**Product**
A multirotor drone that sprays crops with liquid from its own tank.

**Who needs it and why**
- Small farms and spray contractors, who buy through farm machinery dealers.
- They treat plots that are too wet, steep or small for a tractor.
- One person drives out, sprays all day and packs up alone.

**Goals and targets**
- Carries 10 litres (10 kg) and empties it within one flight.
- Flies 10 minutes on a charge while spraying a full tank.
- Sprays a strip at least 3.5 m wide from 1 m above the crop.
- Can still be brought down under control with a full tank if one motor stops.
- Survives 3 g landings with a full tank.
- Packs into a circle of 1.25 m, to lie on a van floor. Loose spray gear may be stowed beside it.
- Set up, packed and recharged with fresh batteries without tools.
- Filled from an ordinary can without taking anything off, and drains without a puddle left inside.

**Constraints**
- Take-off mass at most 25 kg, the limit of the aviation class that our customers are licensed for.
- Runs on the battery packs that our dealers stock: 6S, 22.2 V, 16 Ah, 195 x 77 x 65 mm, 1.9 kg.
- Takes standard 110-02 flat-fan spray tips, worked at 3 to 4 bar.
- Works outdoors in sun, dust and its own spray mist, with common crop chemicals. Customers will want to hose it down after work.
- A dealer can change a motor, arm, leg or speed controller with hand tools.

**Volume and cost**
- 300 a year.
- A middle-priced product: cost matters, but a machine lost to a weak part costs more than the part.
- Processes and suppliers are open.

The designer's answer:

**What 25 kg in the air asks**

At the brief's limit the machine weighs 245 N. A 3 g landing on four feet puts 25 x 9.81 x 3 / 4 = 184 N on each foot. For gusts and climbing I want about twice the weight in thrust, so with six rotors each must give 90 N for seconds and 41 N in hover.

**Six rotors, because one may stop**

Four larger rotors would be simpler, but a four-rotor machine cannot balance on three. With six, the flight controller can stop the rotor opposite a dead one. Those two turn in opposite directions, so the remaining four still balance in yaw, and they give 4 x 90 = 360 N against 245 N. Eight would do this with more in hand, but each extra arm with its motor adds about 1.25 kg.

The motors stand on a 700 mm radius, which also puts neighbours 700 mm apart. Propellers of 584 mm (23 inches) then pass with 116 mm between their tips.

**Motors and blades**

A 584 mm disc has 0.268 m². Hover at 41 N takes 41^1.5 / √(2 x 1.2 x 0.268) = 327 W ideally, or about 470 W at the shaft. At 4,200 rpm that is 1.07 N m, and the direct-drive outrunner is rated at 1.4. At 90 N and 6,000 rpm the same sum gives 2.4 N m against a peak of 2.8. No gearbox is needed. But thrust goes with the square of speed, so 41 N at 4,200 rpm makes only 84 N at 6,000. For the full 90 N the top speed must be raised to about 6,220 rpm, which isn't in the model yet and adds 8 % to the blades' pull. On four rotors each motor needs about 1.6 N m, above its rating, so the pilot must land at once.

Each blade swings on a bush so that it can lie along its arm for transport, and centrifugal force straightens it. A blade of about 42 g centred 130 mm out pulls 0.042 x 0.13 x 628² = 2.2 kN at 6,000 rpm. The bush is let into a yoke below and a strap above, so the screw only clamps.

**Arms that fold with their leads inside**

Open, the machine measures 2 x (700 + 292) = 1,984 mm. Arms that pull off would pack smaller, but every set-up would mean six power plugs to make in the field. I fold them instead: each swings 110 degrees about a pin near the hub. Folded, the lamp lenses reach a radius of 557 mm.

The tube is 30 x 27 mm carbon. Peak thrust gives 90 N x 0.488 m = 44 N m where it leaves the knuckle, and 44,000 / 912 = 48 MPa. A 25 x 22 tube would bend 1.8 times as much.

A threaded sleeve on the arm screws onto the root by hand and draws the knuckle's cone home. I estimate a clamp force of 600 N from 5 N m. That alone resists only 600 x 0.019 = 11 N m, while hover asks 21 and peak thrust 90 x 0.506 = 46, so tongue, cone and thread must carry the rest. Their stresses at that peak have yet to be worked out, and wear there must be tested. Unlocked, disc springs give the hinge about 7 N m of friction, against the 4.8 that the arm's weight asks at the worst tilt.

**A hub that takes the landing**

Measured to their middles, the feet stand 154 mm outboard of the leg sockets: 184 N x 0.154 m = 28 N m at each. Two 7075-T6 plates, 3.04 mm thick and 36 mm apart, form the hub.

The side legs stand under arm roots, which tie the plates together. There the socket's two inner screws pull on the lower plate with about 1,070 N, and it bends over the 14.5 mm to the root's screws: 1,070 x 7.25 / 86 = 90 MPa, against a yield of 480.

The front and rear legs stand between arms. Alone, a 70 mm strip of lower plate would see 28,300 / 108 = 260 MPa, too much for many landings. A milled brace over each of these legs turns the moment into 28.3 / 0.039 = 725 N in the plane of each plate. The 22 x 19 mm leg tubes see 24,000 / 464 = 52 MPa at the socket's mouth, where roll-wrapped carbon bears some 300 or more.

**Tank, packs and filler between the legs**

A flat-bottomed tank would keep a puddle, so mine is a box over a funnel of 40 degrees, with the outlet at its lowest point. It is turned so that its corners meet the legs, where eight clamps hold it. The box holds about 7.3 litres and the funnel 3.8, less about half a litre for the cut corners.

The packs lie on the tank under the hub, near the centre of mass, instead of under a canopy that would have to come off. They lift over an 8.5 mm lip and slide out between the legs. The filler leans out at 45 degrees, its lower lip beyond the canopy's rim.

**From pump to crop**

Two 110-02 tips pass 1.6 L/min at 3 bar and 1.85 at 4, and a diaphragm pump of 3.5 L/min should cover that. The tips sit 1.34 m apart on carbon booms. The nozzles lean out 5 degrees with the booms, so from 1 m up the fans reach 1.34 + 2 x tan 60° = 4.8 m. Each boom plugs into a leg clamp and is held by a thumb screw.

**Power and leads**

Two packs in series give 44.4 V and 710 Wh. Full hover takes about 3.3 kW, and I allow 78 A. As the tank empties the mean falls to an estimated 3.0 kW: 3,000 W x 0.17 h = 510 Wh, 72 % of the charge. The controllers are limited to 45 A, 270 A together, within the plugs' 300 A peak. I left out a main fuse, because it could stop all six rotors at once. But a short could start a fire, so each arm is fed through a 60 A fuse on the board. That is a third above the controller's limit of 45 A, so that only a short opens it. Whether it breaks the short-circuit current of two full packs, and soon enough for the flight controller to keep running, is to be tested. The feeds of the pump and the power module still need small fuses of their own. The packs' link needs a slower fuse, sized to carry 270 A for seconds. The link is only about 45 mm long, so a place for the holder has to be worked out. A short that gets as far as the link's fuse would stop the rotors anyway.

Each arm's leads run through root, joint and tube, with 30 mm of slack for the fold. A lip seal, foam at the arm notches and membranes behind the vents are there to keep spray out of the hub. Against damp that still gets in, the board is to be varnished once its leads are soldered, with its sockets masked (the model doesn't have this step yet), and the modules are bought with coated boards.

**Processes for 300 machines**

- **Joints, roots and leg sockets:** turned and milled from 6061 bar, where no tool would pay back.
- **Pod cases, lids, clamps and antenna saddles:** slices of 6063 extrusion, so their shapes are constant along one axis.
- **Canopy and tank:** ASA vacuum-formed over one tool, and HDPE rotomoulded, because injection or blow moulds this large cost too much at 300 a year.
- **Blades and lenses:** 3,600 and 1,800 a year justify injection moulds. The blades are glass-filled nylon.

**Assembly and service**

Board, roots, standoffs and braces go on the lower plate first, then legs, arms and pods. The upper plate closes the hub, and tank, pump, booms and canopy follow. Propellers are balanced on the bench and fitted whole by four screws. A pod's lid comes off with its speed controller, whose leads are drawn out through the arm if it is replaced. An arm comes off at its hinge pin after its plug, signal lead and lead seal are freed under the canopy. The two side arms also need their antenna mounts unscrewed.

**Check against the brief**

- **10 litres:** met by the tank, which holds about 10.6 litres by the sum above and empties 10 in 6.3 minutes at 3 bar; missed within the 25 kg limit, which allows about 8.5.
- **10 minutes:** to be tested; the estimate leaves 28 % of the charge.
- **3.5 m strip:** 4.8 m by geometry; to be tested in the rotors' wash.
- **One motor stopped:** thrust suffices; control counts as missed until tested. Of the four rotors left, the two beside each stopped one turn the same way, so yaw can't be corrected without tilting the machine. I therefore let the heading go when a motor stops: the flight controller is to hold only level, height and place, and is first tested on a tether.
- **3 g landing:** met for legs and hub by the sums above at 25 kg. The tank's clamps and welded bosses are to be tested; full tank and packs load each with 14.9 x 9.81 x 3 / 8 = 55 N.
- **25 kg:** counted as missed. The mass budget is 14.9 kg dry, 24.9 kg full, but adding up the pieces and about 0.5 kg of leads gives an estimate of 16.5 and 26.5 kg. Until one is weighed, 8.5 litres is the most that may legally be filled, and the link's fuse and the gaskets will take their weight off that. Landing loads would rise 6 %, which the stresses allow. The machine must lose 1.5 kg and the weight of the link's fuse and the gaskets; where has to be worked out.
- **1.25 m circle:** met, about 1.11 m with the booms off. The arms must be folded in turn, in two rounds.
- **No tools:** met for arms, booms and packs.
- **Filling and draining:** draining is met by the funnel. Filling from an ordinary can is to be tested, as the filler's lower lip lies about 95 mm below the canopy's rim and only about 20 mm beyond it.
- **Stocked packs and standard tips:** both fit, the two packs with 3 mm to spare in the tray's length and width; the pump's flow at 4 bar is to be tested.
- **Weather and washing:** the seals are meant for splashes; they, and the hoses' resistance to crop chemicals, are still to be tested. Sun and dust aren't shown either: tank, hoses, lenses and blades need UV-stabilised grades, and the open motors a run in dust. Hosing down is missed: the hub must be wiped. Clamped gaskets must replace lip and foam, and tight glands the open grommets in the lower plate, and pass a hose test.
- **Dealer repairs:** met with hex keys and spanners, but a new arm or speed controller needs the canopy off. If a short has blown the arm's fuse, the upper plate must come off too, and the new fuse needs a soldering iron and fresh varnish.
- **Cost:** not costed; all parts must be priced at 300 machines a year before release.

**Still to do**

None of these changes is in the model that follows yet, and all hold up its release:

1. Size and fit the fuses of the link, the pump and the power module, and test the arms' fuses with a short.
2. Raise the rotors' top speed to about 6,220 rpm, then program and test the landing on four rotors.
3. Varnish the board, seal the hub and hose it.
4. Lighten the machine, or ask the buyer whether a smaller fill will do, and weigh it full either way.
5. Choose UV-stabilised grades, run the motors in dust and price all parts.

design.py (build123d, millimetres) builds the pieces and their assembly, and ends with product, the parts list, where each made piece names the folder of its shop programs. Its other words: bodies: what moves as one, the first standing still; joins: how the copies of a body hold; joints: a tree, each at 0 in the pose drawn; stops: copies that meet at the end of a range; couples: gears, screws, belts and cables; cables: drawn only; order: each copy with the way it comes from, and how far; show: about six seconds of the product at work; carries: the load of its use; yearly: how many are made in a year; spec: the ratings, loads, sizes and flows of such a product; drives: what moves each axis; tools: tool points with their payload; balances: it walks, flies, swims or balances. Part 1 of 4:

FILE: design.py
"""Six-rotor crop spraying drone with a 10 litre tank."""

import functools
import math

from build123d import *


def sin(a):
    return math.sin(math.radians(a))


def cos(a):
    return math.cos(math.radians(a))


def tan(a):
    return math.tan(math.radians(a))


def polar(r, a):
    return (r * cos(a), r * sin(a))


def corners(x, y, x0=0, y0=0):
    return [(x0 + i * x, y0 + j * y) for i, j in ((1, 1), (-1, 1), (-1, -1), (1, -1))]


# Screws
M3, M3_CLEAR, M3_CLOSE, M3_CORE = 3, 3.4, 3.2, 2.5
M4, M4_CLEAR, M4_CORE = 4, 4.5, 3.3
M5, M5_CORE, M6, M8, M8_CORE = 5, 4.2, 6, 8, 6.8
M4_THREAD, M4_DRILLED = 8.7, 10  # depths of a blind M4 hole

PRESS, PLASTIC_PRESS = 0.02, 0.1  # interference in metal and in plastics

# Layout: booms along x, pump leg at -y
ARM_Z, MOTOR_R = 460, 700
ARM_ANGLES = range(0, 360, 60)
ROTOR_ANGLES = (73, -10, 110, 92, 5, -3)
ROTOR_HANDS = (-1, 1, -1, 1, -1, 1)  # 1 turns anticlockwise from above
ARM_D, ARM_BORE = 30, 27

# Hub
HUB_GAP, PLATE_T = 36, 3.04  # inside of the hub
DECK_Z = ARM_Z - HUB_GAP / 2
HUB_BOTTOM, HUB_TOP = DECK_Z - PLATE_T, DECK_Z + HUB_GAP + PLATE_T
LOWER_R = 165
UPPER_R, UPPER_LAND, OPENING_R, BRIDGE_W, SPOKE_W, PLATE_ROUND = 160, 26, 88, 58, 22, 10
WINDOW_SIZE = (31, 60)  # lightens the upper plate between the flanges of each arm root
STANDOFF_D, STANDOFF_THREAD = 7.9, 10
STANDOFFS = [polar(143, a) for a in (30, 150, 210, 330)]
POSTS = [polar(127, a) for a in (30, 150, 210, 330)]
LEAD_HOLE, MAIN_HOLE = 11, 22
LEAD_HOLES = [polar(128, a) for a in range(15, 360, 90)]
MAIN_AT = polar(112, 216)
GROMMET_WALL, GROMMET_LIP = 1.5, 1.5
MAIN_LEAD_D, LEAD_CLIP_X, LEAD_CLIP_Y, LEAD_CLIP_T, LEAD_CLIP_W = 6.5, -40, -13, 1.2, 10  # the clip takes the pull on the main leads
SOFT_WASHER_T = 0.8
RIM_SEAL_GRIP, RIM_SEAL_WALL, RIM_SEAL_R = 4, 1, 168  # closes the gap between plate and canopy
NOTCH_SEAL_W, NOTCH_SEAL_H, NOTCH_SEAL_T, NOTCH_SEAL_ROUND = 20, 35, 9, 2  # two halves of foam close each notch of the canopy from behind

# Distribution board and modules
PDB_FLAT, PDB_T, PDB_LIFT, PDB_ROUND, PDB_HOLE = 55, 2, 5, 6, 3.2
PDB_HOLES = [polar(55, a) for a in (30, 150, 210, 330)]
PDB_Z = DECK_Z + PDB_LIFT
PDB_INLET, PDB_PUMP, PDB_MODULE, PDB_SIGNAL = {1: (-4, -10), -1: (-21, 3)}, (14, -22), (2, -36), (26, -8)
PDB_INLET_HOLE, XT60_PINS_R, XT60_PIN = 4.5, 47, 2.7
FUSE_SIZE, FUSE_R = (11, 7, 5), 37.5  # one in the plus feed of each arm
XT60_W, XT60_H, XT60_BODY, XT60_NOSE, XT60_PLUG, XT60_PITCH = 15.5, 8.2, 10, 8, 16, 7.2  # AMASS XT60PW
QS8_W, QS8_T, QS8_L, QS8_NOSE, QS8_PITCH = 32, 14, 26, 12, 16  # one half of a QS8-S pair
TAPE_T = 2
FC_SIZE, PMU_SIZE, RADIO_SIZE, RTK_SIZE = (46, 62, 16), (50, 34, 14), (50, 34, 12), (64, 44, 14)
PMU_Y, RADIO_Y, RTK_Y, MODULE_LEAD_D = -66, 62, 114, 1.6

# Canopy; heights from its rim, sizes of its inside
CANOPY_H, CANOPY_R, CANOPY_T, CANOPY_DRAFT = 78.5, 167.5, 1.8, 3
SKIN = CANOPY_T + 0.2  # what lies on the free side of the formed sheet allows for its thickest
CANOPY_Z = HUB_TOP + HUB_GAP - CANOPY_H
SHOULDER_R, CROWN_R, CROWN_H, CROWN_BLEND = 24, 116, 13, 40
NOTCH_W = 31
VENT_ANGLES, VENT_Z, VENT_L, VENT_H = (320, 140), 23, 68, 22
GRILLE_RIM, GRILLE_T, GRILLE_LIP, GRILLE_PLAY, LOUVRE_W, LOUVRE_PITCH = 3, 1.5, 1, 0.3, 3, 5.5
MEMBRANE_T, MEMBRANE_INSET = 0.3, 1.6  # lets air through the grille and keeps spray out
STATUS_ANGLE, STATUS_Z, STATUS_W, STATUS_T, STATUS_SCREW, STATUS_LEAD = 280, 28, 50, 12, 14, 6
PORT_ANGLE, PORT_Z, PORT_D = 250, 48, 8

# Folding joint, x from the joint's face
HINGE_R, FOLD, NEXT_FOLD = 194, 110, 64
JOINT_D, LUG_R, LUG_BLEND = 38, 8.5, 2.5
PIN_Y = JOINT_D / 2 - LUG_R
RECESS = LUG_R * tan(FOLD / 2)  # its edge is the stop of the folded arm
RECESS_Y = PIN_Y - LUG_R - LUG_BLEND
WAY_D, WAY_Y, WAY_DEPTH = 20, -4.5, 14.5  # the cable way lies away from the pin, and an XT60 plug passes it
# The hinge is a friction pivot: four disc springs press the fork's thin upper lug and two washers on the tongue with 2300 N.
# At friction 0.3 it holds 7 N m, or 14 N at the pod, to which its screw is set; the arm's own weight asks 4.8 N m at the worst tilt.
FORK_TOP, FORK_LEAF, TONGUE_T, HINGE_WASHER_D, HINGE_WASHER_T = 5.8, 2, 9, 13, 0.5
SLOT_PLAY = 0.08  # lets the tongue in with its washers; the upper lug gives that much under the springs
SLOT_Z, SLOT_H = FORK_TOP - FORK_LEAF, TONGUE_T + 2 * HINGE_WASHER_T + SLOT_PLAY
TONGUE_TOP = SLOT_Z - SLOT_PLAY - HINGE_WASHER_T
TONGUE_LOW = TONGUE_TOP - TONGUE_T
HINGE_DISC, HINGE_DISCS, HINGE_STACK = (6.2, 12.5, 0.7, 1), 4, 2.9  # DIN 2093 A 12.5: bore, outside, thickness, free height; nested, and their height as fitted
PIN_D, PIN_L, PIN_SEAT, PIN_PLAY, PIN_THREAD, PIN_HEAD_D, PIN_HEAD_H = 6, 17, 17.5, 0.03, 5.5, 9, 2
PIN_TOP = FORK_TOP + HINGE_STACK
ROOT_END, ROOT_FLANGE_D, ROOT_FLANGE_W, ROOT_FLANGE_T, ROOT_SPAN = -89, 45, 29, 8, 45
ROOT_WAIST, ROOT_NECK, ROOT_BORE, ROOT_SCREW_Y = 24, 28, 21, 10
ROOT_SCREWS = [(ROOT_END + ROOT_FLANGE_T / 2 + x, y) for x in (0, ROOT_SPAN) for y in (-ROOT_SCREW_Y, ROOT_SCREW_Y)]
LEAD_SEAL_L, LEAD_SEAL_FLANGE, ARM_LEAD_D, SIGNAL_D = 10, 2, 4.2, 2.2  # the seal grips the arm's leads and takes their pull off the plug
LEAD_SEAL_HOLES = [(3, -2, ARM_LEAD_D), (-3, -2, ARM_LEAD_D), (0, 4, SIGNAL_D)]
# The sleeve screws onto the root and draws the knuckle's cone home: 5 N m by hand press the faces together with 600 N, and cone and thread carry the arm without play
LOCK_D, LOCK_PITCH, LOCK_FROM, LOCK_TO, LOCK_RELIEF = 40, 1.5, -21, -13, 3  # M40 x 1.5
CONE, CONE_X = 30, 12.5
KNUCKLE_L, SPIGOT_L, SPIGOT_D, SPIGOT_BORE = 18, 38, ARM_BORE - 0.15, 22
TUBE_PIN_D, TUBE_PIN_L, TUBE_PIN_AT, TUBE_PIN_SINK = 4, 4, 20, 0.2  # two pins set the motor upright and back up the bond
SLEEVE_D, SLEEVE_BORE, SLEEVE_NOSE_D, SLEEVE_NOSE_BORE, SLEEVE_NOSE, SLEEVE_END, SLEEVE_TRAVEL = 43, 38.4, 36, 30.8, 14, 24, 36
RING_BORE, RING_CORD, RING_X, RING_GROOVE_D, RING_GROOVE_W = 29.5, 1.5, 21, 32.4, 2  # the O-ring drags on the tube: it keeps the sleeve from shaking loose, and where it is parked

# Motor pod; x from the inner end of its case
POD_R, POD_L, POD_W, POD_TOP, POD_BOTTOM = 626, 124, 60, 23, -13
POD_ROOF, POD_SIDE, POD_BOSS, POD_ROUND = 2.5, 1.5, 6.6, 3.3
POD_SCREW_Y = (POD_W - POD_BOSS) / 2
POD_SCREWS = corners(POD_SCREW_Y, (POD_TOP - POD_BOTTOM - POD_BOSS) / 2, 0, (POD_TOP + POD_BOTTOM) / 2)
POD_THREAD, POD_DRILLED = 9, 11
LID_T, FIN_H, FIN_T, FIN_PITCH, FINS = 1.6, 4, 1.2, 7, 7
LID_SCREWS = corners(POD_L / 2 - 20, POD_SCREW_Y, POD_L / 2)
DRAIN_D, DRAINS = 3, [(8, FIN_PITCH / 2), (POD_L - 8, -FIN_PITCH / 2)]
SOCKET_L, SOCKET_FLANGE, SOCKET_FLOOR, SOCKET_NECK, SOCKET_BORE, SOCKET_WAY = 49, 4, 3, 34.5, ARM_D + 0.1, 24
SOCKET_SPIGOT, SOCKET_SPIGOT_ROUND, SOCKET_PLAY = 2, 5, 0.2
COLLAR_D, COLLAR_L, COLLAR_LUG_W, COLLAR_SCREW_Z, COLLAR_LUG_Z, COLLAR_BLEND = 40, 14, 14, -24, -29, 3.5
SLIT_W, SLIT_L, CROSS_X, SPOT_D, SPOT_DEPTH = 2, 20, -14, 8, 1
ARM_L = POD_R - SOCKET_FLOOR - HINGE_R - KNUCKLE_L
ESC_SIZE, ESC_X = (70, 38, 14), 66
PHASE_PLUG_D, PHASE_PLUG_L, PHASE_PLUG_Z, PHASE_PITCH = 5, 20, 11, 6
PHASE_D, PHASE_LEADS, PHASE_LIP = 2.8, [polar(1.8, a) for a in (240, 0, 120)], 1.2
LAMP_PLUG_SIZE, LAMP_PLUG_AT = (20, 6, 6), (70, 16, 1.5)
GASKET_T, LENS_FLANGE, LENS_WALL, LENS_W, LENS_H, LENS_RISE, LENS_ROUND, LENS_DRAFT = 1, 2.2, 2, 44, 33, 13, 6, 4
LIMITER_D, LIMITER_BORE, LIMITER_L, LENS_HOLE = 4, 3.2, 3, 4.3  # the lens screws tighten on these and squeeze the gasket a fifth
LENS_Z = (POD_TOP + POD_BOTTOM - LID_T) / 2
LAMP_W, LAMP_H, LAMP_T, LAMP_SCREW, LAMP_HOLE, LAMP_BOSS, LAMP_PILOT, LAMP_X, LAMP_LEAD = 36, 24, 1.6, 13.5, 2.4, 4.6, 1.7, 2, 7

# Motor
BASE_D, BASE_T, BASE_BOSS_D, BASE_BOSS_H, PILOT_D, PILOT_H = 70, 2, 42, 7, 24, 2
BASE_LIFT = 3  # the flange stands clear of the roof, so that air reaches its vents and water leaves them
BASE_SCREWS = [polar(17.5, a) for a in range(45, 360, 90)]
BASE_VENT_D, BASE_VENT_R = 9, 27
BASE_VENTS = [polar(BASE_VENT_R, a) for a in range(0, 360, 30)]
POST_D, POST_STEP_D, POST_H, POST_BORE = 26, 29, 29.5, 16.5
SHAFT_D, BEARING_D, BEARING_W, BEARING_RACE = 8, 19, 6, 11.5  # 698
BEARING_SEAT = BEARING_D + 0.02  # the outer rings are bonded with retaining compound, which holds them when the post is hot
STATOR_D, STATOR_Z, STATOR_H, SLOTS, COIL_RISE = 62, 9, 18, 24, 2.5
AIR_GAP, MAGNET_T, RING_D, POLES = 0.4, 1.3, 69, 28
SHIM_SIZE, SHIM_T, WAVE_T, WAVE_GAP, WAVE_FREE, WAVES = (8.1, 11), 0.3, 0.15, 0.7, 1.1, 3  # a wave spring preloads both bearings; its shim is picked to leave it that gap, or up to 0.1 more
BELL_D, BELL_Z, BELL_T, BELL_BOSS_D, BELL_BOSS_H, BELL_VENT_D = 72, BASE_LIFT + BASE_T + 1, 2, 32, 5, 12
BELL_BREAK = 0.3  # on the rim and the vents' mouths, which the hand meets when it turns the rotor
BELL_UNDER = POST_H + SHIM_T + WAVE_GAP
BELL_TOP = BELL_UNDER + BELL_BOSS_H
BELL_VENTS = [polar(24.5, a) for a in range(0, 360, 45)]
HEAD_D, HEAD_H, SHAFT_PRESS, SHAFT_END = 12, 2, 0.03, -5
CLIP_D, CLIP_T, CLIP_Z = 6, 0.7, -PILOT_H - 0.8  # DIN 6799

# Propeller, 23 x 8.8 inch
YOKE_D, YOKE_T, YOKE_W, YOKE_BLEND, YOKE_SINK, YOKE_SINK_D, PIVOT_R = 33, 8, 20, 6, 5, 6, 20
YOKE_SCREWS = [polar(11.5, a) for a in (60, 120, 240, 300)]  # beside the strap's waist: the propeller comes off whole
BLADE_BOSS_D, BLADE_BOSS_T, BLADE_HOLE, BLADE_LAND, BLADE_GATE = 28, 8, 10.2, 0.8, -13.5
BLADE_CORE = [(16.4, -1), (17, 2, 0.6), (20, 2, 0.6), (20.6, -1)]  # diameters and depths of the groove that cores the boss out under each washer
BLADE_ROWS = [  # distance from the pivot, chord, leading edge, thickness, pitch angle
    (0, 26, 12, 4.4, 0), (15, 26, 12, 4.4, 0), (34, 27, 13, 4.5, 10), (60, 45, 19, 4.5, 18), (95, 54, 22, 4.4, 17),
    (140, 49, 20, 3.9, 13), (190, 40, 17, 3.1, 10), (232, 31, 13, 2.4, 8), (258, 22, 8, 1.9, 7), (272, 10, 1, 1.4, 7)]
WASHER_D, WASHER_BORE, WASHER_T, BUSH_D, BUSH_BORE = 20, 10.5, 2, 10, 4.2
BUSH_PILOT_D, BUSH_PILOT, BUSH_PLAY, BUSH_SEAT = 6, 2, 0.03, 2.5  # the bush is let into yoke and strap, which take the blade's 2.2 kN; the screw only clamps
BLADE_DISC, BLADE_GAP = (10.2, 20, 0.5, 1.15), 0.8  # DIN 2093 C 20; its 225 N hold the blade flat on its washers against 1.8 N m
BUSH_L = BLADE_BOSS_T + 2 * WASHER_T + BLADE_GAP
STRAP_T, STRAP_W, STRAP_WAIST, STRAP_BLEND = 3.04, 20, 11, 6
PIVOT_WASHER_D, PIVOT_WASHER_T = 12, 1.6  # DIN 7349, thick enough to bridge the strap's hole
BLADE_SEAT = BLADE_BOSS_T / 2 + WASHER_T
BLADE_Z = BELL_TOP + YOKE_T + BLADE_GAP + BLADE_SEAT
BLADE_FOLD = (-140, 140)

# Legs; places on a leg are lengths down from the hub
LEG_ANGLES, LEG_R, LEG_LEAN, LEG_D, LEG_BORE = (0, 90, 180, 270), 131, 19.5, 22, 19
LEG_HEAD_D, LEG_HEAD_W, LEG_HEAD_L, LEG_SOCKET_D, LEG_SOCKET_L, LEG_TOP, LEG_BOLT = 50, 30, 15, 25, 70, 9, 55
LEG_SCREW_X, LEG_SCREW_Y = 7.5, 18
LEG_SCREWS = corners(LEG_SCREW_X, LEG_SCREW_Y)
# The side legs stand under arm roots; over each of the other two a brace takes the socket's screws and passes its landing moment to both plates
BRACE_T, BRACE_TOE_W, BRACE_BLEND, BRACE_ROUND = 10, 12, 8, 2.3
BRACE_POST_X, BRACE_POST_Y, BRACE_POST_L, BRACE_POST_W = 8.5, 32.5, 15, 8
BRACE_SPIGOT, BRACE_SPIGOT_H, BRACE_LEAD_IN, BRACE_PLAY = (20, 7), 2.5, 0.5, 0.3  # locates the brace in a slot of the lower plate, which the socket covers
BRACE_SCREWS = [(BRACE_POST_X, y) for y in (-BRACE_POST_Y, BRACE_POST_Y)]
LEG_L = 442
FOOT_D, FOOT_TOP_D, FOOT_L, FOOT_ROUND, FOOT_BORE = 31, 27, 30, 5, LEG_D - 0.7
FOOT_END = (HUB_BOTTOM - FOOT_ROUND - (FOOT_D / 2 - FOOT_ROUND) * sin(LEG_LEAN)) / cos(LEG_LEAN) + FOOT_ROUND
CLAMP_D, CLAMP_BORE, CLAMP_L, CLAMP_BACK, CLAMP_HEEL = 27, LEG_D + 0.2, 20, 14, 7
CLAMP_LUG, CLAMP_SLIT, CLAMP_SCREW_Y, CLAMP_REACH = 5, 1.5, 18, 23.5
CLAMP_FACE = -CLAMP_BACK + 2 * CLAMP_LUG + CLAMP_SLIT
TANK_CLAMPS, PUMP_CLAMPS = (152, 194), (293, 315)
LEAD_TIE_AT, LEAD_TIE_OUT = 105, 15

# Tank; its corners point at the legs, z from its outlet face
TANK_Z, TANK_TURN, TANK_WALL, TANK_ROUND = 118, 45, 3, 12
TANK_ROWS = [(12, 13), (117, 138), (194, 135)]  # height and half width inside the rounding
TANK_H = TANK_ROWS[-1][0] + TANK_ROUND
TOWER_AT, TOWER_D, TOWER_H, TOWER_ROUND, TOWER_BLEND = (-35, -92), 78, 52, 5, 3  # a closed dome of air over the liquid
SPOUT_X, SPOUT_BACK, SPOUT_TOP, SPOUT_FACE, SPOUT_TILT = -18, 104, 240, 80, 45  # the filler leans out from under the hub on the far side
SPOUT_HALF, SPOUT_FOOT, SPOUT_DRAFT, SPOUT_ROUND, SPOUT_HOLE = 42, 86, 1.5, 8, 62
INSERT_D, INSERT_L, INSERT_THREAD, INSERT_FLANGE_D, INSERT_FLANGE = 10, 13, 11, 16, 2  # welded bosses with a blind steel insert
NECK_D, NECK_PITCH, NECK_H, NECK_FLANGE, NECK_FLANGE_D, NECK_RELIEF, NECK_BORE = 72, 3, 40, 3, 76, 23, 56
CAP_D, CAP_H, CAP_T, CAP_RELIEF, CAP_VENT, SEAL_T, STRAINER_T, STRAINER_H = 80, 23, 3, 6, 5, 2, 1, 28
STRAINER_SEAT_D, STRAINER_SEAT = 60, 1.3  # the strainer lies below the face that the seal bears on
CAP_BORE = NECK_D + 0.6
SEAL_D = CAP_BORE + 0.4  # the seal is squeezed into the relief behind the thread
OUTLET_HOLE, OUTLET_DROP = 16, 26
COCK_D, COCK_Z, COCK_HALF, COCK_LEVER = 13, -12, 13, 20  # shuts the tank off while filter or pump is out, and drains it through the suction hose
SENSOR_D, SENSOR_H, SENSOR_Y, SENSOR_HOLE = 20, 12, 30, 12
BEAD_R, BEAD_DEPTH, BEAD_Y, BEAD_L = 20, 4, 38, 126  # beads that stiffen the top and let the straps through

# Batteries and their tray
PACK_SIZE, PACK_X, PACK_Y, PACK_PLAY, PACK_ROUND = (195, 65, 77), -18, 18.5, 1.5, 4
BALANCE_SOCKET, BALANCE_Z = (8, 22, 5), 62
TRAY_T, TRAY_LIP, TRAY_ROUND, TRAY_K, PAD_T, PAD_HOLE = 1.52, 14, 6, 0.38, 4, 8
TRAY_SIDE_LIP, TRAY_END_LIP = 50, 110  # the packs are lifted over an end lip, and the straps hold them down between all four
TRAY_SCREWS = corners(88, 50)
TRAY_SLOT, TRAY_SLOTS = (84, 14), (-66, -33, 0, 33, 66)
BELT_X, BELT_W, BELT_T = 66, 20, 1.2

# Pump and liquid line
PUMP_Z, PUMP_HANG, PUMP_SET, PUMP_PORT_X, PUMP_PORT_Y = 143, 30, 13, -15, 20
PUMP_SCREWS = corners(17, 18, -28)
BYPASS_D, BYPASS_H = 15, 14  # cap of the valve that returns to the inlet what the nozzles don't take at 4 bar
BRACKET_T, BRACKET_W, BRACKET_SHELF, BRACKET_LEG, BRACKET_ROUND, BRACKET_K = 3.04, 56, 66, 52, 5, 0.38
BRACKET_AT = (HUB_BOTTOM - CLAMP_BACK * sin(LEG_LEAN) - PUMP_Z - PUMP_HANG - BRACKET_T) / cos(LEG_LEAN)
BRACKET_R = LEG_R + BRACKET_AT * sin(LEG_LEAN) - CLAMP_BACK * cos(LEG_LEAN)
HOSE_Z = TANK_Z - OUTLET_DROP
MAIN_HOSE, BRANCH_HOSE, PUSH_IN, FITTING_L, FITTING_WALL = (12, 8), (8, 5), 12, 24, 3
FILTER_Y, FILTER_L, METER_Y, METER_L, TEE_Y = -120, 58, -55, 56, 32

# Booms and nozzles
BOOM_AT, BOOM_RISE, BOOM_D, BOOM_BORE, BOOM_REACH = 269, 5, 12, 10, 443
BOOM_TILT = LEG_LEAN - BOOM_RISE
BOOM_CLAMP_Z, BOOM_BOSS_X, BOOM_BOSS_W, BOOM_LUG_X, BOOM_SCREW_X = (-21, 11), 39, 20, 24, 18.5
FERRULE_X, FERRULE_D, FERRULE_L, FERRULE_FLOOR, SEAT_D = 37, 15.8, 30, 4, 17
STUB_D, STUB_L, STUB_PLAY, STUB_SOCKET = 12, 20, 0.05, 21  # the boom plugs into its clamp, and comes off for transport
THUMB_L, THUMB_HOLE, THUMB_AT = 12, 4.1, 9  # a thumb screw sets the boom upright and draws its stub against the socket's wall
HOLDER_D, HOLDER_TOP, HOLDER_DROP, HOLDER_FLOOR, BOOM_SEAT = 28.4, 11, 16, 9, BOOM_D + 0.1
NOZZLE_STUD, NOZZLE_NUT, NOZZLE_AIM = 14, 4, 1.5  # the body is turned within one pitch until its fan lies along the boom, and the nut locks it there
NOZZLE_DROP = HOLDER_DROP + NOZZLE_NUT + NOZZLE_AIM
BOOM_L = BOOM_REACH + HOLDER_FLOOR - FERRULE_X - FERRULE_FLOOR
NOZZLE_D, NOZZLE_L, NOZZLE_INLET, NOZZLE_INLET_L, NOZZLE_VALVE, NOZZLE_CAP = 16, 55, 9, 44, 34, 24
TIE_X, TIE_DROP = 86, 14

# Antennas
ANTENNA_R, SADDLE_L, SADDLE_W, SADDLE_H, SADDLE_TOP, SADDLE_WALL = 268, 26, 52, 36, 22, 2.5
SADDLE_EAR, SADDLE_GAP, SADDLE_ROOF, SADDLE_SCREW_Y = 3, 0.5, 6, 22
ANTENNA_D, ANTENNA_H, WHIP_L = 24, 52, 213

# Frames of the parts in the product
FLIP, TO_PLUS_X, TO_MINUS_X, TO_PLUS_Y, TO_MINUS_Y = Rot(180, 0, 0), Rot(0, -90, 0), Rot(0, 90, 0), Rot(90, 0, 0), Rot(-90, 0, 0)
ARMS = [Pos(0, 0, ARM_Z) * Rot(0, 0, a) for a in ARM_ANGLES]
HINGES = [arm * Pos(HINGE_R, 0, 0) for arm in ARMS]
PODS = [arm * Pos(POD_R, 0, 0) for arm in ARMS]
LENSES = [pod * Pos(POD_L + LIMITER_L - LENS_FLANGE, 0, LENS_Z) * Rot(0, 90, 90) for pod in PODS]
MOTORS = [arm * Pos(MOTOR_R, 0, POD_TOP) for arm in ARMS]
ROTORS = [Pos(motor.position) * Rot(0, 0, a) for motor, a in zip(MOTORS, ROTOR_ANGLES)]
PIVOTS = [rotor * Rot(0, 0, a) * Pos(PIVOT_R, 0, BLADE_Z) for rotor in ROTORS for a in (0, 180)]
OUTLETS = [Rot(0, 0, a) * Pos(PDB_FLAT, 0, PDB_Z + PDB_T + XT60_H / 2) for a in ARM_ANGLES]
FUSES = [Rot(0, 0, a) * Pos(FUSE_R, XT60_PITCH / 2, PDB_Z + PDB_T) for a in ARM_ANGLES]
LEG_TOPS = [Rot(0, 0, a) * Pos(LEG_R, 0, HUB_BOTTOM) for a in LEG_ANGLES]
LEGS = [top * Rot(0, -LEG_LEAN, 0) for top in LEG_TOPS]
BRACES = [top * Pos(0, 0, PLATE_T) for top in LEG_TOPS[1::2]]
CLAMPS = [leg * Pos(0, 0, -s) * Rot(turn, 0, 0) for leg, pair in (*((leg, TANK_CLAMPS) for leg in LEGS), (LEGS[3], PUMP_CLAMPS)) for s, turn in zip(pair, (0, 180))]
BOOM_CLAMPS = [leg * Pos(0, 0, -BOOM_AT) for leg in LEGS[::2]]
BOOMS = [clamp * Rot(0, BOOM_TILT, 0) for clamp in BOOM_CLAMPS]
THUMB_SCREWS = [boom * Pos(FERRULE_X - THUMB_AT, BOOM_BOSS_W / 2, 0) * TO_MINUS_Y for boom in BOOMS]
HOLDERS = [boom * Pos(BOOM_REACH, 0, -HOLDER_DROP) for boom in BOOMS]
NOZZLES = [boom * Pos(BOOM_REACH, 0, -NOZZLE_DROP) for boom in BOOMS]
SADDLES = [arm * Pos(ANTENNA_R, 0, 0) for arm in ARMS[::3]]
CANOPY = Pos(0, 0, CANOPY_Z)
STATUS = CANOPY * Rot(0, 0, STATUS_ANGLE) * Pos(CANOPY_R + SKIN / cos(CANOPY_DRAFT) - STATUS_Z * tan(CANOPY_DRAFT), 0, STATUS_Z) * Rot(0, 90 - CANOPY_DRAFT, 0)
PORT = CANOPY * Rot(0, 0, PORT_ANGLE) * Pos(CANOPY_R + CANOPY_T / cos(CANOPY_DRAFT) - PORT_Z * tan(CANOPY_DRAFT), 0, PORT_Z) * Rot(0, 90 - CANOPY_DRAFT, 0)
TANK = Pos(0, 0, TANK_Z) * Rot(0, 0, TANK_TURN)
SPOUT = Pos(SPOUT_X, SPOUT_BACK, SPOUT_TOP) * Rot(-SPOUT_TILT, 0, 0) * Pos(0, SPOUT_FACE / 2, 0)
NECK = TANK * SPOUT * Pos(0, 0, SPOUT_ROUND)
COCK = Pos(0, 0, TANK_Z + COCK_Z)
TRAY = TANK * Pos(PACK_X, PACK_Y, TANK_H + INSERT_FLANGE)
INSERTS = [clamp * Pos(-CLAMP_BACK, CLAMP_SCREW_Y, 0) * TO_MINUS_X for clamp in CLAMPS[:8]] + [TRAY * Pos(x, y) for x, y in TRAY_SCREWS]
FUNNEL = math.degrees(math.atan2(TANK_ROWS[1][0] - TANK_ROWS[0][0], TANK_ROWS[1][1] - TANK_ROWS[0][1]))
SENSOR = TANK * Pos(0, TANK_ROWS[0][1], TANK_ROWS[0][0]) * Rot(FUNNEL, 0, 0) * Pos(0, SENSOR_Y, -TANK_ROUND) * FLIP
BRACKET = Rot(0, 0, LEG_ANGLES[3]) * Pos(BRACKET_R, 0, PUMP_Z + PUMP_HANG + BRACKET_T)
PUMP = BRACKET * Pos(-PUMP_SET, 0, -BRACKET_T - PUMP_HANG)
MAIN_PLUG, SERIES_PLUG = TANK * Pos(-188, 54, 192) * Rot(0, 0, 180), TANK * Pos(-180, -2, 250) * TO_MINUS_Y * Rot(0, 0, 90)  # z from the pack's half to the aircraft's, x toward the plus pole
MAIN_HOLE_AT = Pos(*MAIN_AT, HUB_BOTTOM) * Rot(0, 0, TANK_TURN)
LEAD_CLIP = MAIN_HOLE_AT * Pos(LEAD_CLIP_X, 0, 0)
PHASE_PLUGS = [pod * Pos(ESC_X + ESC_SIZE[0] / 2, y, PHASE_PLUG_Z) * TO_PLUS_X for pod in PODS for y in (-PHASE_PITCH, 0, PHASE_PITCH)]
LAMP_PLUGS = [pod * Pos(*LAMP_PLUG_AT) for pod in PODS]
LEAD_TIE = LEGS[1] * Pos(0, 0, -LEAD_TIE_AT) * Rot(0, 0, 90) * TO_PLUS_X


def at(frame, x=0, y=0, z=0):
    return tuple(round(v, 3) for v in (frame * Pos(x, y, z)).position)


def way(frame, x=0, y=0, z=0):
    return tuple(round(v, 5) for v in (frame * Pos(x, y, z)).position - frame.position)


def section(points, plane=Plane.XZ):
    """A polygon; a third number rounds that corner."""
    with BuildSketch(plane) as sketch:
        Polygon(*(p[:2] for p in points), align=None)
        for x, y, r in (p for p in points if len(p) == 3):
            fillet(sketch.vertices().sort_by_distance((x, y, 0))[0], r)
    return sketch.sketch


def turned(profile, plane=Plane.XZ):
    """Half section about z from (diameter, z) points, or about x on Plane.YX."""
    return section([(d / 2, *rest) for d, *rest in profile], plane)


# ---------------------------------------------------------------- Hub

ROOT_HOLES = [at(hinge, x, y)[:2] for hinge in HINGES for x, y in ROOT_SCREWS]
LEG_HOLES = [at(top, x, y)[:2] for top in LEG_TOPS for x, y in LEG_SCREWS]
BRACE_HOLES = [at(brace, x, y)[:2] for brace in BRACES for x, y in BRACE_SCREWS]
PLATE_SCREWS = ROOT_HOLES + STANDOFFS + BRACE_HOLES
LEAD_CLIP_HOLE = at(LEAD_CLIP, 0, LEAD_CLIP_Y)[:2]


def make_lower_plate():
    with BuildPart() as plate:
        with BuildSketch():
            Circle(LOWER_R)
            with PolarLocations(LEG_R + BRACE_POST_X, len(BRACES), LEG_ANGLES[1]):
                SlotOverall(*(size + BRACE_PLAY for size in BRACE_SPIGOT), rotation=90, mode=Mode.SUBTRACT)
        extrude(amount=PLATE_T)
        with Locations(*PLATE_SCREWS, *LEG_HOLES, LEAD_CLIP_HOLE):
            Hole(M4_CLEAR / 2)
        with Locations(*PDB_HOLES):
            Hole(M3_CLEAR / 2)
        with Locations(*LEAD_HOLES):
            Hole(LEAD_HOLE / 2)
        with Locations(MAIN_AT):
            Hole(MAIN_HOLE / 2)
    return plate.part


def make_upper_plate():
    with BuildPart() as plate:
        with BuildSketch() as outline:
            Polygon(*(at(arm, UPPER_R, y)[:2] for arm in ARMS for y in (-UPPER_LAND, UPPER_LAND)), align=None)
            Circle(OPENING_R, mode=Mode.SUBTRACT)
            Rectangle(BRIDGE_W, 2 * OPENING_R)
            Rectangle(2 * OPENING_R + SPOKE_W, SPOKE_W)
            fillet(outline.vertices(), PLATE_ROUND)
            with PolarLocations(HINGE_R + ROOT_END + (ROOT_SPAN + ROOT_FLANGE_T) / 2, len(ARM_ANGLES)):
                RectangleRounded(*WINDOW_SIZE, PLATE_ROUND, mode=Mode.SUBTRACT)
        extrude(amount=PLATE_T)
        with Locations(*PLATE_SCREWS, *POSTS):
            Hole(M4_CLEAR / 2)
    return plate.part


STANDOFF_OUTSIDE = [(STANDOFF_D - 0.6, HUB_GAP), (STANDOFF_D, HUB_GAP - 0.3), (STANDOFF_D, 0.3), (STANDOFF_D - 0.6, 0)]


def make_standoff():
    with BuildPart() as standoff:
        revolve(turned([(0, HUB_GAP), *STANDOFF_OUTSIDE, (0, 0)]), Axis.Z)
        Hole(M4_CORE / 2)
        with Locations(Pos(0, 0, HUB_GAP), FLIP):
            Hole(M4 / 2, STANDOFF_THREAD)
    return standoff.part


def make_distribution_board():
    with BuildPart() as board:
        with BuildSketch() as outline:
            RegularPolygon(PDB_FLAT, 6, major_radius=False, rotation=30)
            fillet(outline.vertices(), PDB_ROUND)
        extrude(amount=PDB_T)
        with Locations(*PDB_HOLES):
            Hole(PDB_HOLE / 2)
        with Locations(*PDB_INLET.values()):
            Hole(PDB_INLET_HOLE / 2)
        with PolarLocations(XT60_PINS_R, len(ARM_ANGLES)):
            with GridLocations(0, XT60_PITCH, 1, 2):
                Hole(XT60_PIN / 2)
    return board.part


def canopy_section(out, below=0):
    """The room under the canopy, grown by out."""
    r, h = CANOPY_R + out / cos(CANOPY_DRAFT), CANOPY_H + out
    crown = (CROWN_R ** 2 + CROWN_H ** 2) / (2 * CROWN_H)
    centre = CANOPY_H + CROWN_H - crown
    foot = math.sqrt((crown + out) ** 2 - (h - centre) ** 2)
    with BuildSketch(Plane.XZ) as sketch:
        with BuildLine():
            Polyline((0, h + CROWN_H), (0, -below), (r + below * tan(CANOPY_DRAFT), -below), (r - h * tan(CANOPY_DRAFT), h), (foot, h))
            RadiusArc((foot, h), (0, h + CROWN_H), -(crown + out))
        make_face()
        fillet(sketch.vertices().sort_by_distance((r, h, 0))[0], SHOULDER_R + out)
        fillet(sketch.vertices().sort_by_distance((foot, h, 0))[0], CROWN_BLEND - out)
    return sketch.sketch


def make_canopy():
    with BuildPart() as canopy:
        revolve(canopy_section(CANOPY_T), Axis.Z)
        revolve(canopy_section(0, 1), Axis.Z, mode=Mode.SUBTRACT)
        for angle in ARM_ANGLES:
            with BuildSketch(Plane.YZ.rotated((0, 0, angle))):
                SlotCenterToCenter(2 * (ARM_Z - CANOPY_Z), NOTCH_W, rotation=90)
            extrude(amount=2 * CANOPY_R, mode=Mode.SUBTRACT)
        for angle in VENT_ANGLES:
            with BuildSketch(Plane.YZ.rotated((0, 0, angle))):
                with Locations((0, VENT_Z)):
                    SlotOverall(VENT_L, VENT_H)
            extrude(amount=2 * CANOPY_R, mode=Mode.SUBTRACT)
        with Locations(*POSTS):
            Hole(M4_CLEAR / 2)
        with Locations(CANOPY.inverse() * STATUS):
            Hole(STATUS_LEAD / 2, 2 * CANOPY_T)
            with Locations((-STATUS_SCREW, 0), (STATUS_SCREW, 0)):
                Hole(M3_CLEAR / 2, 2 * CANOPY_T)
        with Locations(CANOPY.inverse() * PORT):
            Hole(PORT_D / 2, 2 * CANOPY_T)
    return canopy.part


def make_vent_grille():
    with BuildPart() as grille:
        with BuildSketch(Plane.YZ):
            with Locations((0, VENT_Z)):
                SlotOverall(VENT_L + 2 * GRILLE_RIM, VENT_H + 2 * GRILLE_RIM)
        extrude(amount=2 * CANOPY_R)
        revolve(canopy_section(SKIN), Axis.Z, mode=Mode.SUBTRACT)
        with BuildSketch(Plane.YZ):
            with Locations((0, VENT_Z)):
                for inset, mode in ((GRILLE_PLAY, Mode.ADD), (GRILLE_PLAY + GRILLE_LIP, Mode.SUBTRACT)):
                    SlotOverall(VENT_L - 2 * inset, VENT_H - 2 * inset, mode=mode)
        extrude(amount=2 * CANOPY_R)
        revolve(canopy_section(SKIN + GRILLE_T), Axis.Z, mode=Mode.INTERSECT)
        revolve(canopy_section(SKIN - GRILLE_T), Axis.Z, mode=Mode.SUBTRACT)
        with BuildSketch(Plane.YZ):
            with Locations((0, VENT_Z)):
                with GridLocations(VENT_L / 2 - 5, LOUVRE_PITCH, 2, 3):
                    SlotOverall(VENT_L / 2 - 8, LOUVRE_W)
        extrude(amount=2 * CANOPY_R, mode=Mode.SUBTRACT)
    return grille.part


NOTCH_SEAL_OUTLINE = [(NOTCH_SEAL_H / 2, 0), (NOTCH_SEAL_H / 2, NOTCH_SEAL_W, NOTCH_SEAL_ROUND), (-NOTCH_SEAL_H / 2, NOTCH_SEAL_W, NOTCH_SEAL_ROUND), (-NOTCH_SEAL_H / 2, 0)]


def make_notch_seal():
    with BuildPart() as seal:
        extrude(section(NOTCH_SEAL_OUTLINE, Plane.XY), NOTCH_SEAL_T, dir=(0, 0, 1))
        Hole(ROOT_NECK / 2)
    return seal.part


# ---------------------------------------------------------------- Folding joint

def lug_plan(side, back):
    """Plan of a joint's end: its face, and the lug that stands out of it toward side."""
    with BuildSketch() as plan:
        Rectangle(back, 2 * ROOT_FLANGE_D, align=(Align.MAX if side > 0 else Align.MIN, Align.CENTER))
        with Locations((0, PIN_Y)):
            Circle(LUG_R)
        fillet(plan.vertices().sort_by_distance((0, PIN_Y - LUG_R, 0))[0], LUG_BLEND)
    return plan.sketch


def recess_plan(side, z):
    """The corner round the pin that is cut back toward side, at height z."""
    return section([(-side * JOINT_D, RECESS_Y), (side * RECESS, RECESS_Y, LUG_BLEND), (side * RECESS, JOINT_D), (-side * JOINT_D, JOINT_D)], Plane.XY.offset(z))


def cone_x(d):
    """Where the locking cone has this diameter."""
    return CONE_X + (JOINT_D - d) / 2 / tan(CONE)


ROOT_OUTER = ROOT_END + ROOT_SPAN
BORE_END = WAY_DEPTH - 0.5
ROOT_NOSE = [(JOINT_D, LUG_R), (JOINT_D, LOCK_TO), (LOCK_D, LOCK_TO - 1), (LOCK_D, LOCK_FROM)]
ROOT_SPOOL = [(ROOT_NECK, LOCK_FROM), (ROOT_NECK, ROOT_OUTER + ROOT_FLANGE_T), (ROOT_FLANGE_D, ROOT_OUTER + ROOT_FLANGE_T), (ROOT_FLANGE_D, ROOT_OUTER), (ROOT_WAIST, ROOT_OUTER), (ROOT_WAIST, ROOT_END + ROOT_FLANGE_T),
              (ROOT_FLANGE_D, ROOT_END + ROOT_FLANGE_T), (ROOT_FLANGE_D, ROOT_END)]


def make_arm_root():
    with BuildPart() as root:
        revolve(turned([*ROOT_NOSE, *ROOT_SPOOL, (ROOT_BORE + 1.6, ROOT_END), (ROOT_BORE, ROOT_END + 0.8), (ROOT_BORE, -BORE_END), (0, -BORE_END), (0, LUG_R)], Plane.YX), Axis.X)
        with Locations(Pos(LUG_R, WAY_Y, 0) * TO_MINUS_X):
            Hole(WAY_D / 2, LUG_R + WAY_DEPTH)
        extrude(lug_plan(1, -ROOT_END), JOINT_D, both=True, mode=Mode.INTERSECT)
        for turn, across in ((0, HUB_GAP), (90, ROOT_FLANGE_W), (180, HUB_GAP), (270, ROOT_FLANGE_W)):
            with Locations(Rot(turn, 0, 0) * Pos(ROOT_END, 0, across / 2)):
                Box(ROOT_SPAN + ROOT_FLANGE_T, ROOT_FLANGE_D, ROOT_FLANGE_D, align=(Align.MIN, Align.CENTER, Align.MIN), mode=Mode.SUBTRACT)
        with Locations((-RECESS, 0, SLOT_Z)):
            Box(JOINT_D, 2 * JOINT_D, SLOT_H, align=(Align.MIN, Align.CENTER, Align.MAX), mode=Mode.SUBTRACT)
        extrude(recess_plan(-1, FORK_TOP), JOINT_D, dir=(0, 0, 1), mode=Mode.SUBTRACT)
        with Locations((0, PIN_Y, PIN_TOP)):
            CounterBoreHole(M5 / 2, PIN_D / 2, PIN_SEAT)
        with Locations(Pos(0, 0, HUB_GAP / 2), FLIP * Pos(0, 0, HUB_GAP / 2)):
            with Locations(*ROOT_SCREWS):
                Hole(M4 / 2, M4_THREAD)
                Hole(M4_CORE / 2, M4_DRILLED)
    return root.part


KNUCKLE_END = KNUCKLE_L + SPIGOT_L
KNUCKLE_OUTSIDE = [(SPIGOT_D - 1.6, KNUCKLE_END), (SPIGOT_D, KNUCKLE_END - 0.8), (SPIGOT_D, KNUCKLE_L), (JOINT_D - 2 * (KNUCKLE_L - CONE_X) * tan(CONE), KNUCKLE_L), (JOINT_D, CONE_X), (JOINT_D, -LUG_R)]
TUBE_PINS = [Pos(KNUCKLE_L + TUBE_PIN_AT, 0, 0) * turn for turn in (TO_MINUS_Y, TO_PLUS_Y)]


def make_arm_knuckle():
    with BuildPart() as knuckle:
        revolve(turned([*KNUCKLE_OUTSIDE, (0, -LUG_R), (0, BORE_END), (SPIGOT_BORE, BORE_END), (SPIGOT_BORE, KNUCKLE_END)], Plane.YX), Axis.X)
        with Locations(Pos(-LUG_R, WAY_Y, 0) * TO_PLUS_X):
            Hole(WAY_D / 2, LUG_R + WAY_DEPTH)
        extrude(lug_plan(-1, KNUCKLE_END), JOINT_D, both=True, mode=Mode.INTERSECT)
        for side, z in ((1, TONGUE_TOP), (-1, TONGUE_LOW)):
            extrude(recess_plan(1, z), JOINT_D, dir=(0, 0, side), mode=Mode.SUBTRACT)
        with Locations((0, PIN_Y)):
            Hole(PIN_D / 2)
        with Locations(TUBE_PINS[0]):
            Hole((TUBE_PIN_D - PRESS) / 2)
    return knuckle.part


SLEEVE_OUTSIDE = [(SLEEVE_D - 0.6, LOCK_FROM), (SLEEVE_D, LOCK_FROM + 0.3), (SLEEVE_D, SLEEVE_NOSE), (SLEEVE_NOSE_D, SLEEVE_END)]
SLEEVE_SEAT = [(SLEEVE_BORE, cone_x(SLEEVE_BORE)), (SLEEVE_NOSE_BORE, cone_x(SLEEVE_NOSE_BORE)), (SLEEVE_NOSE_BORE, SLEEVE_END)]
SLEEVE_GROOVES = [(LOCK_D + 0.2, LOCK_TO, LOCK_RELIEF), (RING_GROOVE_D, RING_X - RING_GROOVE_W / 2, RING_GROOVE_W)]  # diameter, start, width


def make_lock_sleeve():
    with BuildPart() as sleeve:
        revolve(turned([*SLEEVE_OUTSIDE, *SLEEVE_SEAT[::-1], (SLEEVE_BORE, LOCK_TO), (LOCK_D, LOCK_TO), (LOCK_D, LOCK_FROM)], Plane.YX), Axis.X)
        for d, x, width in SLEEVE_GROOVES:
            with BuildSketch(Plane.YZ.offset(x)):
                Circle(d / 2)
            extrude(amount=width, mode=Mode.SUBTRACT)
    return sleeve.part


def make_tube(d, bore, length, *holes):
    """Roll-wrapped carbon tube along z, supplied cut, with its cross holes (place, diameter) drilled in one plane."""
    with BuildPart() as tube:
        with BuildSketch():
            Circle(d / 2)
            Circle(bore / 2, mode=Mode.SUBTRACT)
        extrude(amount=length)
        for z, hole in holes:
            with Locations(Pos(0, 0, z) * TO_MINUS_Y):
                Hole(hole / 2)
    return tube.part


# ---------------------------------------------------------------- Motor pod

def pod_section():
    w, inner, boss = POD_W / 2, POD_W / 2 - POD_SIDE, POD_W / 2 - POD_BOSS
    half = [(w, POD_TOP, POD_ROUND), (w, POD_BOTTOM, 0.5), (boss, POD_BOTTOM, 0.5), (boss, POD_BOTTOM + POD_BOSS, 2.5), (inner, POD_BOTTOM + POD_BOSS, 0.5),
            (inner, POD_TOP - POD_BOSS, 0.5), (boss, POD_TOP - POD_BOSS, 2), (boss, POD_TOP - POD_ROOF, 0.5)]
    return section(half + [(-y, *rest) for y, *rest in half[::-1]], Plane.YZ)


MOTOR_X = MOTOR_R - POD_R


def make_pod_case():
    with BuildPart() as case:
        extrude(pod_section(), POD_L, dir=(1, 0, 0))
        with Locations((MOTOR_X, 0, POD_TOP)):
            Hole(PILOT_D / 2, POD_ROOF)
            with Locations(*BASE_SCREWS):
                Hole(M4_CLEAR / 2, POD_ROOF)
            with Locations((-BASE_VENT_R, 0)):
                Hole(BASE_VENT_D / 2, POD_ROOF)
        with Locations(*(Pos(x, y, z) * turn for x, turn in ((0, TO_PLUS_X), (POD_L, TO_MINUS_X)) for y, z in POD_SCREWS)):
            Hole(M3 / 2, POD_THREAD)
            Hole(M3_CORE / 2, POD_DRILLED)
        with Locations(*(Pos(x, y, POD_BOTTOM) * FLIP for x, y in LID_SCREWS)):
            Hole(M3 / 2, POD_BOSS)
    return case.part


def lid_section():
    points = [(POD_W / 2, -LID_T, 0.8), (POD_W / 2, 0, 0.4), (-POD_W / 2, 0, 0.4), (-POD_W / 2, -LID_T, 0.8)]
    for y in ((k - (FINS - 1) / 2) * FIN_PITCH for k in range(FINS)):
        points += [(y - FIN_T / 2, -LID_T, 0.5), (y - FIN_T / 2, -LID_T - FIN_H, 0.5), (y + FIN_T / 2, -LID_T - FIN_H, 0.5), (y + FIN_T / 2, -LID_T, 0.5)]
    return section(points, Plane.YZ)


def make_pod_lid():
    with BuildPart() as lid:
        extrude(lid_section(), POD_L, dir=(1, 0, 0))
        with Locations(*LID_SCREWS):
            Hole(M3_CLEAR / 2)
        with Locations(*DRAINS):
            Hole(DRAIN_D / 2)
    return lid.part


def socket_flange():
    low = POD_BOTTOM - LID_T - FIN_H
    return section([(y, z, POD_ROUND) for y, z in corners(POD_W / 2, (POD_TOP - low) / 2, 0, (POD_TOP + low) / 2)], Plane.YZ)


def socket_spigot():
    top = POD_TOP - POD_ROOF
    return section([(y, z, SOCKET_SPIGOT_ROUND) for y, z in corners(POD_W / 2 - POD_BOSS - SOCKET_PLAY, (top - POD_BOTTOM) / 2 - SOCKET_PLAY, 0, (top + POD_BOTTOM) / 2)], Plane.YZ)

def socket_collar():
    with BuildSketch(Plane.YZ.offset(-SOCKET_L)) as collar:
        Circle(COLLAR_D / 2)
        Rectangle(COLLAR_LUG_W, -COLLAR_LUG_Z, align=(Align.CENTER, Align.MAX))
        fillet([v for v in collar.vertices() if v.Y < -1], COLLAR_BLEND)
    return collar.sketch


COLLAR_SCREW_X = COLLAR_L / 2 - SOCKET_L
COLLAR_SEAT, CROSS_SEAT = COLLAR_LUG_W / 2 - SPOT_DEPTH, SOCKET_NECK / 2


def make_pod_socket():
    with BuildPart() as socket:
        extrude(socket_flange(), SOCKET_FLANGE, dir=(-1, 0, 0))
        extrude(socket_spigot(), SOCKET_SPIGOT, dir=(1, 0, 0))
        with BuildSketch(Plane.YZ):
            Circle(SOCKET_NECK / 2)
        extrude(amount=-SOCKET_L)
        extrude(socket_collar(), COLLAR_L, dir=(1, 0, 0))
        with Locations(Pos(-SOCKET_L, 0, 0) * TO_PLUS_X):
            CounterSinkHole(SOCKET_BORE / 2, SOCKET_BORE / 2 + 0.5, SOCKET_L - SOCKET_FLOOR, 90)
            Hole(SOCKET_WAY / 2)
        with Locations(*(Pos(0, y, z) * TO_MINUS_X for y, z in POD_SCREWS)):
            Hole(M3_CLEAR / 2, SOCKET_FLANGE)
        with Locations((-SOCKET_L, 0, 0)):
            Box(SLIT_L, SLIT_W, -COLLAR_LUG_Z, align=(Align.MIN, Align.CENTER, Align.MAX), mode=Mode.SUBTRACT)
        with Locations(Pos(COLLAR_SCREW_X, COLLAR_LUG_W, COLLAR_SCREW_Z) * TO_MINUS_Y):
            Hole(SPOT_D / 2, COLLAR_LUG_W - COLLAR_SEAT)
            Hole(M4_CLEAR / 2, COLLAR_LUG_W)
            Hole(M4 / 2)
        with Locations(Pos(CROSS_X, 0, 0) * TO_MINUS_Y):
            Hole(M3_CLOSE / 2)
    return socket.part


LENS_SCREWS = [(y, z - LENS_Z) for y, z in POD_SCREWS]
LAMP_SCREWS = [(-LAMP_SCREW, 0), (LAMP_SCREW, 0)]


def lens_outline():
    with BuildSketch() as outline:
        RectangleRounded(POD_W, POD_TOP - POD_BOTTOM + LID_T, POD_ROUND)
        with Locations(*LENS_SCREWS):
            Circle(LENS_HOLE / 2, mode=Mode.SUBTRACT)
    return outline.sketch


def lens_dome(inset):
    with BuildPart() as dome:
        with BuildSketch():
            RectangleRounded(LENS_W - 2 * inset, LENS_H - 2 * inset, LENS_ROUND - inset)
        extrude(amount=LENS_RISE - inset, taper=LENS_DRAFT)
        fillet(dome.edges().group_by(Axis.Z)[-1], LENS_ROUND - 2.5 - inset)
    return dome.part


def make_lens():
    with BuildPart() as lens:
        extrude(lens_outline(), LENS_FLANGE)
        add(lens_dome(0))
        add(lens_dome(LENS_WALL), mode=Mode.SUBTRACT)
        with Locations(*((x, y, LAMP_X) for x, y in LAMP_SCREWS)):
            Cone(LAMP_BOSS / 2, LAMP_BOSS / 2 + 0.2, LENS_RISE - LENS_WALL - LAMP_X + 0.5, align=(Align.CENTER, Align.CENTER, Align.MIN))
            Cone(LAMP_PILOT / 2 + 0.05, LAMP_PILOT / 2 - 0.05, LENS_RISE - LENS_WALL - LAMP_X, align=(Align.CENTER, Align.CENTER, Align.MIN), mode=Mode.SUBTRACT)
    return lens.part


def make_lens_gasket():
    with BuildPart() as gasket:
        extrude(lens_outline(), GASKET_T)
        with BuildSketch():
            RectangleRounded(LENS_W - 2 * LENS_WALL, LENS_H - 2 * LENS_WALL, LENS_ROUND - LENS_WALL)
        extrude(amount=GASKET_T, mode=Mode.SUBTRACT)
    return gasket.part


def make_lamp_board():
    with BuildPart() as board:
        with BuildSketch():
            RectangleRounded(LAMP_W, LAMP_H, 3)
        extrude(amount=LAMP_T)
        with Locations(*LAMP_SCREWS):
            Hole(LAMP_HOLE / 2)
    return board.part


# ---------------------------------------------------------------- Motor and propeller

BASE_TOP_SIDE = [(POST_D - 1, POST_H), (POST_D, POST_H - 0.5), (POST_D, STATOR_Z), (POST_STEP_D, STATOR_Z), (POST_STEP_D, BASE_BOSS_H), (BASE_BOSS_D, BASE_BOSS_H),
                 (BASE_BOSS_D, BASE_LIFT + BASE_T), (BASE_D - 0.6, BASE_LIFT + BASE_T), (BASE_D, BASE_LIFT + BASE_T - 0.3)]
BASE_UNDERSIDE = [(PILOT_D - 1.1, -PILOT_H), (PILOT_D - 0.1, 0.5 - PILOT_H), (PILOT_D - 0.1, 0), (BASE_BOSS_D, 0), (BASE_BOSS_D, BASE_LIFT), (BASE_D - 0.6, BASE_LIFT), (BASE_D, BASE_LIFT + 0.3)]
UPPER_SEAT = [(BEARING_D + 0.8, POST_H), (BEARING_SEAT, POST_H - 0.4), (BEARING_SEAT, POST_H - BEARING_W), (POST_BORE, POST_H - BEARING_W)]
LOWER_SEAT = [(BEARING_D + 0.8, -PILOT_H), (BEARING_SEAT, 0.4 - PILOT_H), (BEARING_SEAT, BEARING_W - PILOT_H), (POST_BORE, BEARING_W - PILOT_H)]


def make_motor_base():
    with BuildPart() as base:
        revolve(turned([*BASE_TOP_SIDE, *BASE_UNDERSIDE[::-1], *LOWER_SEAT, *UPPER_SEAT[::-1]]), Axis.Z)
        with Locations(*BASE_SCREWS):
            Hole(M4 / 2)
        with Locations(*BASE_VENTS):
            Hole(BASE_VENT_D / 2)
    return base.part


RING_Z, RING_H = STATOR_Z - 0.5, STATOR_H + 1
BELL_OUTSIDE = [(BELL_BOSS_D - 0.6, BELL_TOP), (BELL_BOSS_D, BELL_TOP - 0.3), (BELL_BOSS_D, BELL_UNDER + BELL_T), (BELL_D - 3, BELL_UNDER + BELL_T), (BELL_D, BELL_UNDER + BELL_T - 1.5)]
BELL_RIM = [(BELL_D - 2 * BELL_BREAK, BELL_Z), (BELL_D, BELL_Z + BELL_BREAK)]
BELL_INSIDE = [(RING_D + 1, BELL_Z), (RING_D + 0.1, BELL_Z + 0.45), (RING_D + 0.1, RING_Z + RING_H), (RING_D - 3, RING_Z + RING_H), (RING_D - 3, BELL_UNDER)]


def make_motor_bell():
    with BuildPart() as bell:
        revolve(turned([*BELL_OUTSIDE, *BELL_RIM[::-1], *BELL_INSIDE, (SHAFT_D, BELL_UNDER), (SHAFT_D, BELL_TOP - 0.4), (SHAFT_D + 0.8, BELL_TOP)]), Axis.Z)
        with Locations(*YOKE_SCREWS):
            Hole(M3 / 2)
        with Locations(*((x, y, BELL_UNDER + BELL_T) for x, y in BELL_VENTS)):
            CounterSinkHole(BELL_VENT_D / 2, BELL_VENT_D / 2 + BELL_BREAK, BELL_T, 90)
    return bell.part


SHAFT_OUTSIDE = [(SHAFT_D - 1, SHAFT_END), (SHAFT_D, SHAFT_END + 0.5), (SHAFT_D, BELL_UNDER), (SHAFT_D + SHAFT_PRESS, BELL_UNDER + 0.3), (SHAFT_D + SHAFT_PRESS, BELL_TOP),
                 (HEAD_D - 0.05, BELL_TOP), (HEAD_D - 0.05, BELL_TOP + HEAD_H - 0.4), (HEAD_D - 0.85, BELL_TOP + HEAD_H)]


def make_motor_shaft():
    with BuildPart() as shaft:
        revolve(turned([(0, SHAFT_END), *SHAFT_OUTSIDE, (0, BELL_TOP + HEAD_H)]), Axis.Z)
        with BuildSketch(Plane.XY.offset(CLIP_Z)):
            Circle(SHAFT_D)
            Circle(CLIP_D / 2, mode=Mode.SUBTRACT)
        extrude(amount=CLIP_T + 0.05, mode=Mode.SUBTRACT)
    return shaft.part


def make_stator():
    with BuildPart() as stator:
        with BuildSketch() as core:
            Circle(STATOR_D / 2)
            Circle(STATOR_D / 2 - 1.2, mode=Mode.SUBTRACT)
            with PolarLocations(STATOR_D / 2, SLOTS, 180 / SLOTS):
                Rectangle(4, 1.8, mode=Mode.SUBTRACT)
            with PolarLocations(STATOR_D / 2 - 6, SLOTS):
                Rectangle(11, 2.6)
            Circle(STATOR_D / 2 - 10.5)
            Circle(POST_D / 2 + 0.03, mode=Mode.SUBTRACT)
        extrude(amount=STATOR_H)
        with Locations((0, 0, STATOR_H / 2)):
            with PolarLocations(STATOR_D / 2 - 5.5, SLOTS):
                Box(7, STATOR_D / 12, STATOR_H + 2 * COIL_RISE)
    return stator.part


def make_magnet_ring():
    inner = STATOR_D / 2 + AIR_GAP
    with BuildPart() as ring:
        with BuildSketch():
            Circle(RING_D / 2)
            Circle(inner, mode=Mode.SUBTRACT)
            with PolarLocations(inner, POLES):
                Rectangle(2 * MAGNET_T, 1.2, mode=Mode.SUBTRACT)
        extrude(amount=RING_H)
    return ring.part


PIVOT_HOLES = [(-PIVOT_R, 0), (PIVOT_R, 0)]


def make_propeller_yoke():
    with BuildPart() as yoke:
        with BuildSketch() as outline:
            Circle(YOKE_D / 2)
            SlotCenterToCenter(2 * PIVOT_R, YOKE_W)
            fillet([v for v in outline.vertices() if abs(v.X) < YOKE_D / 2], YOKE_BLEND)
        extrude(amount=YOKE_T)
        Hole(HEAD_D / 2)
        with Locations(*((x, y, YOKE_T) for x, y in PIVOT_HOLES)):
            CounterBoreHole(M4 / 2, BUSH_PILOT_D / 2, BUSH_SEAT)
        with Locations(*((x, y, YOKE_T) for x, y in YOKE_SCREWS)):
            CounterBoreHole(M3_CLEAR / 2, YOKE_SINK_D / 2, YOKE_SINK)
    return yoke.part


def make_propeller_strap():
    with BuildPart() as strap:
        with BuildSketch() as outline:
            Rectangle(2 * PIVOT_R, STRAP_WAIST)
            with Locations(*PIVOT_HOLES):
                Circle(STRAP_W / 2)
            fillet([v for v in outline.vertices() if abs(v.X) < PIVOT_R and abs(v.Y) > 1], STRAP_BLEND)
        extrude(amount=STRAP_T)
        with Locations(*PIVOT_HOLES):
            Hole(BUSH_PILOT_D / 2)
    return strap.part
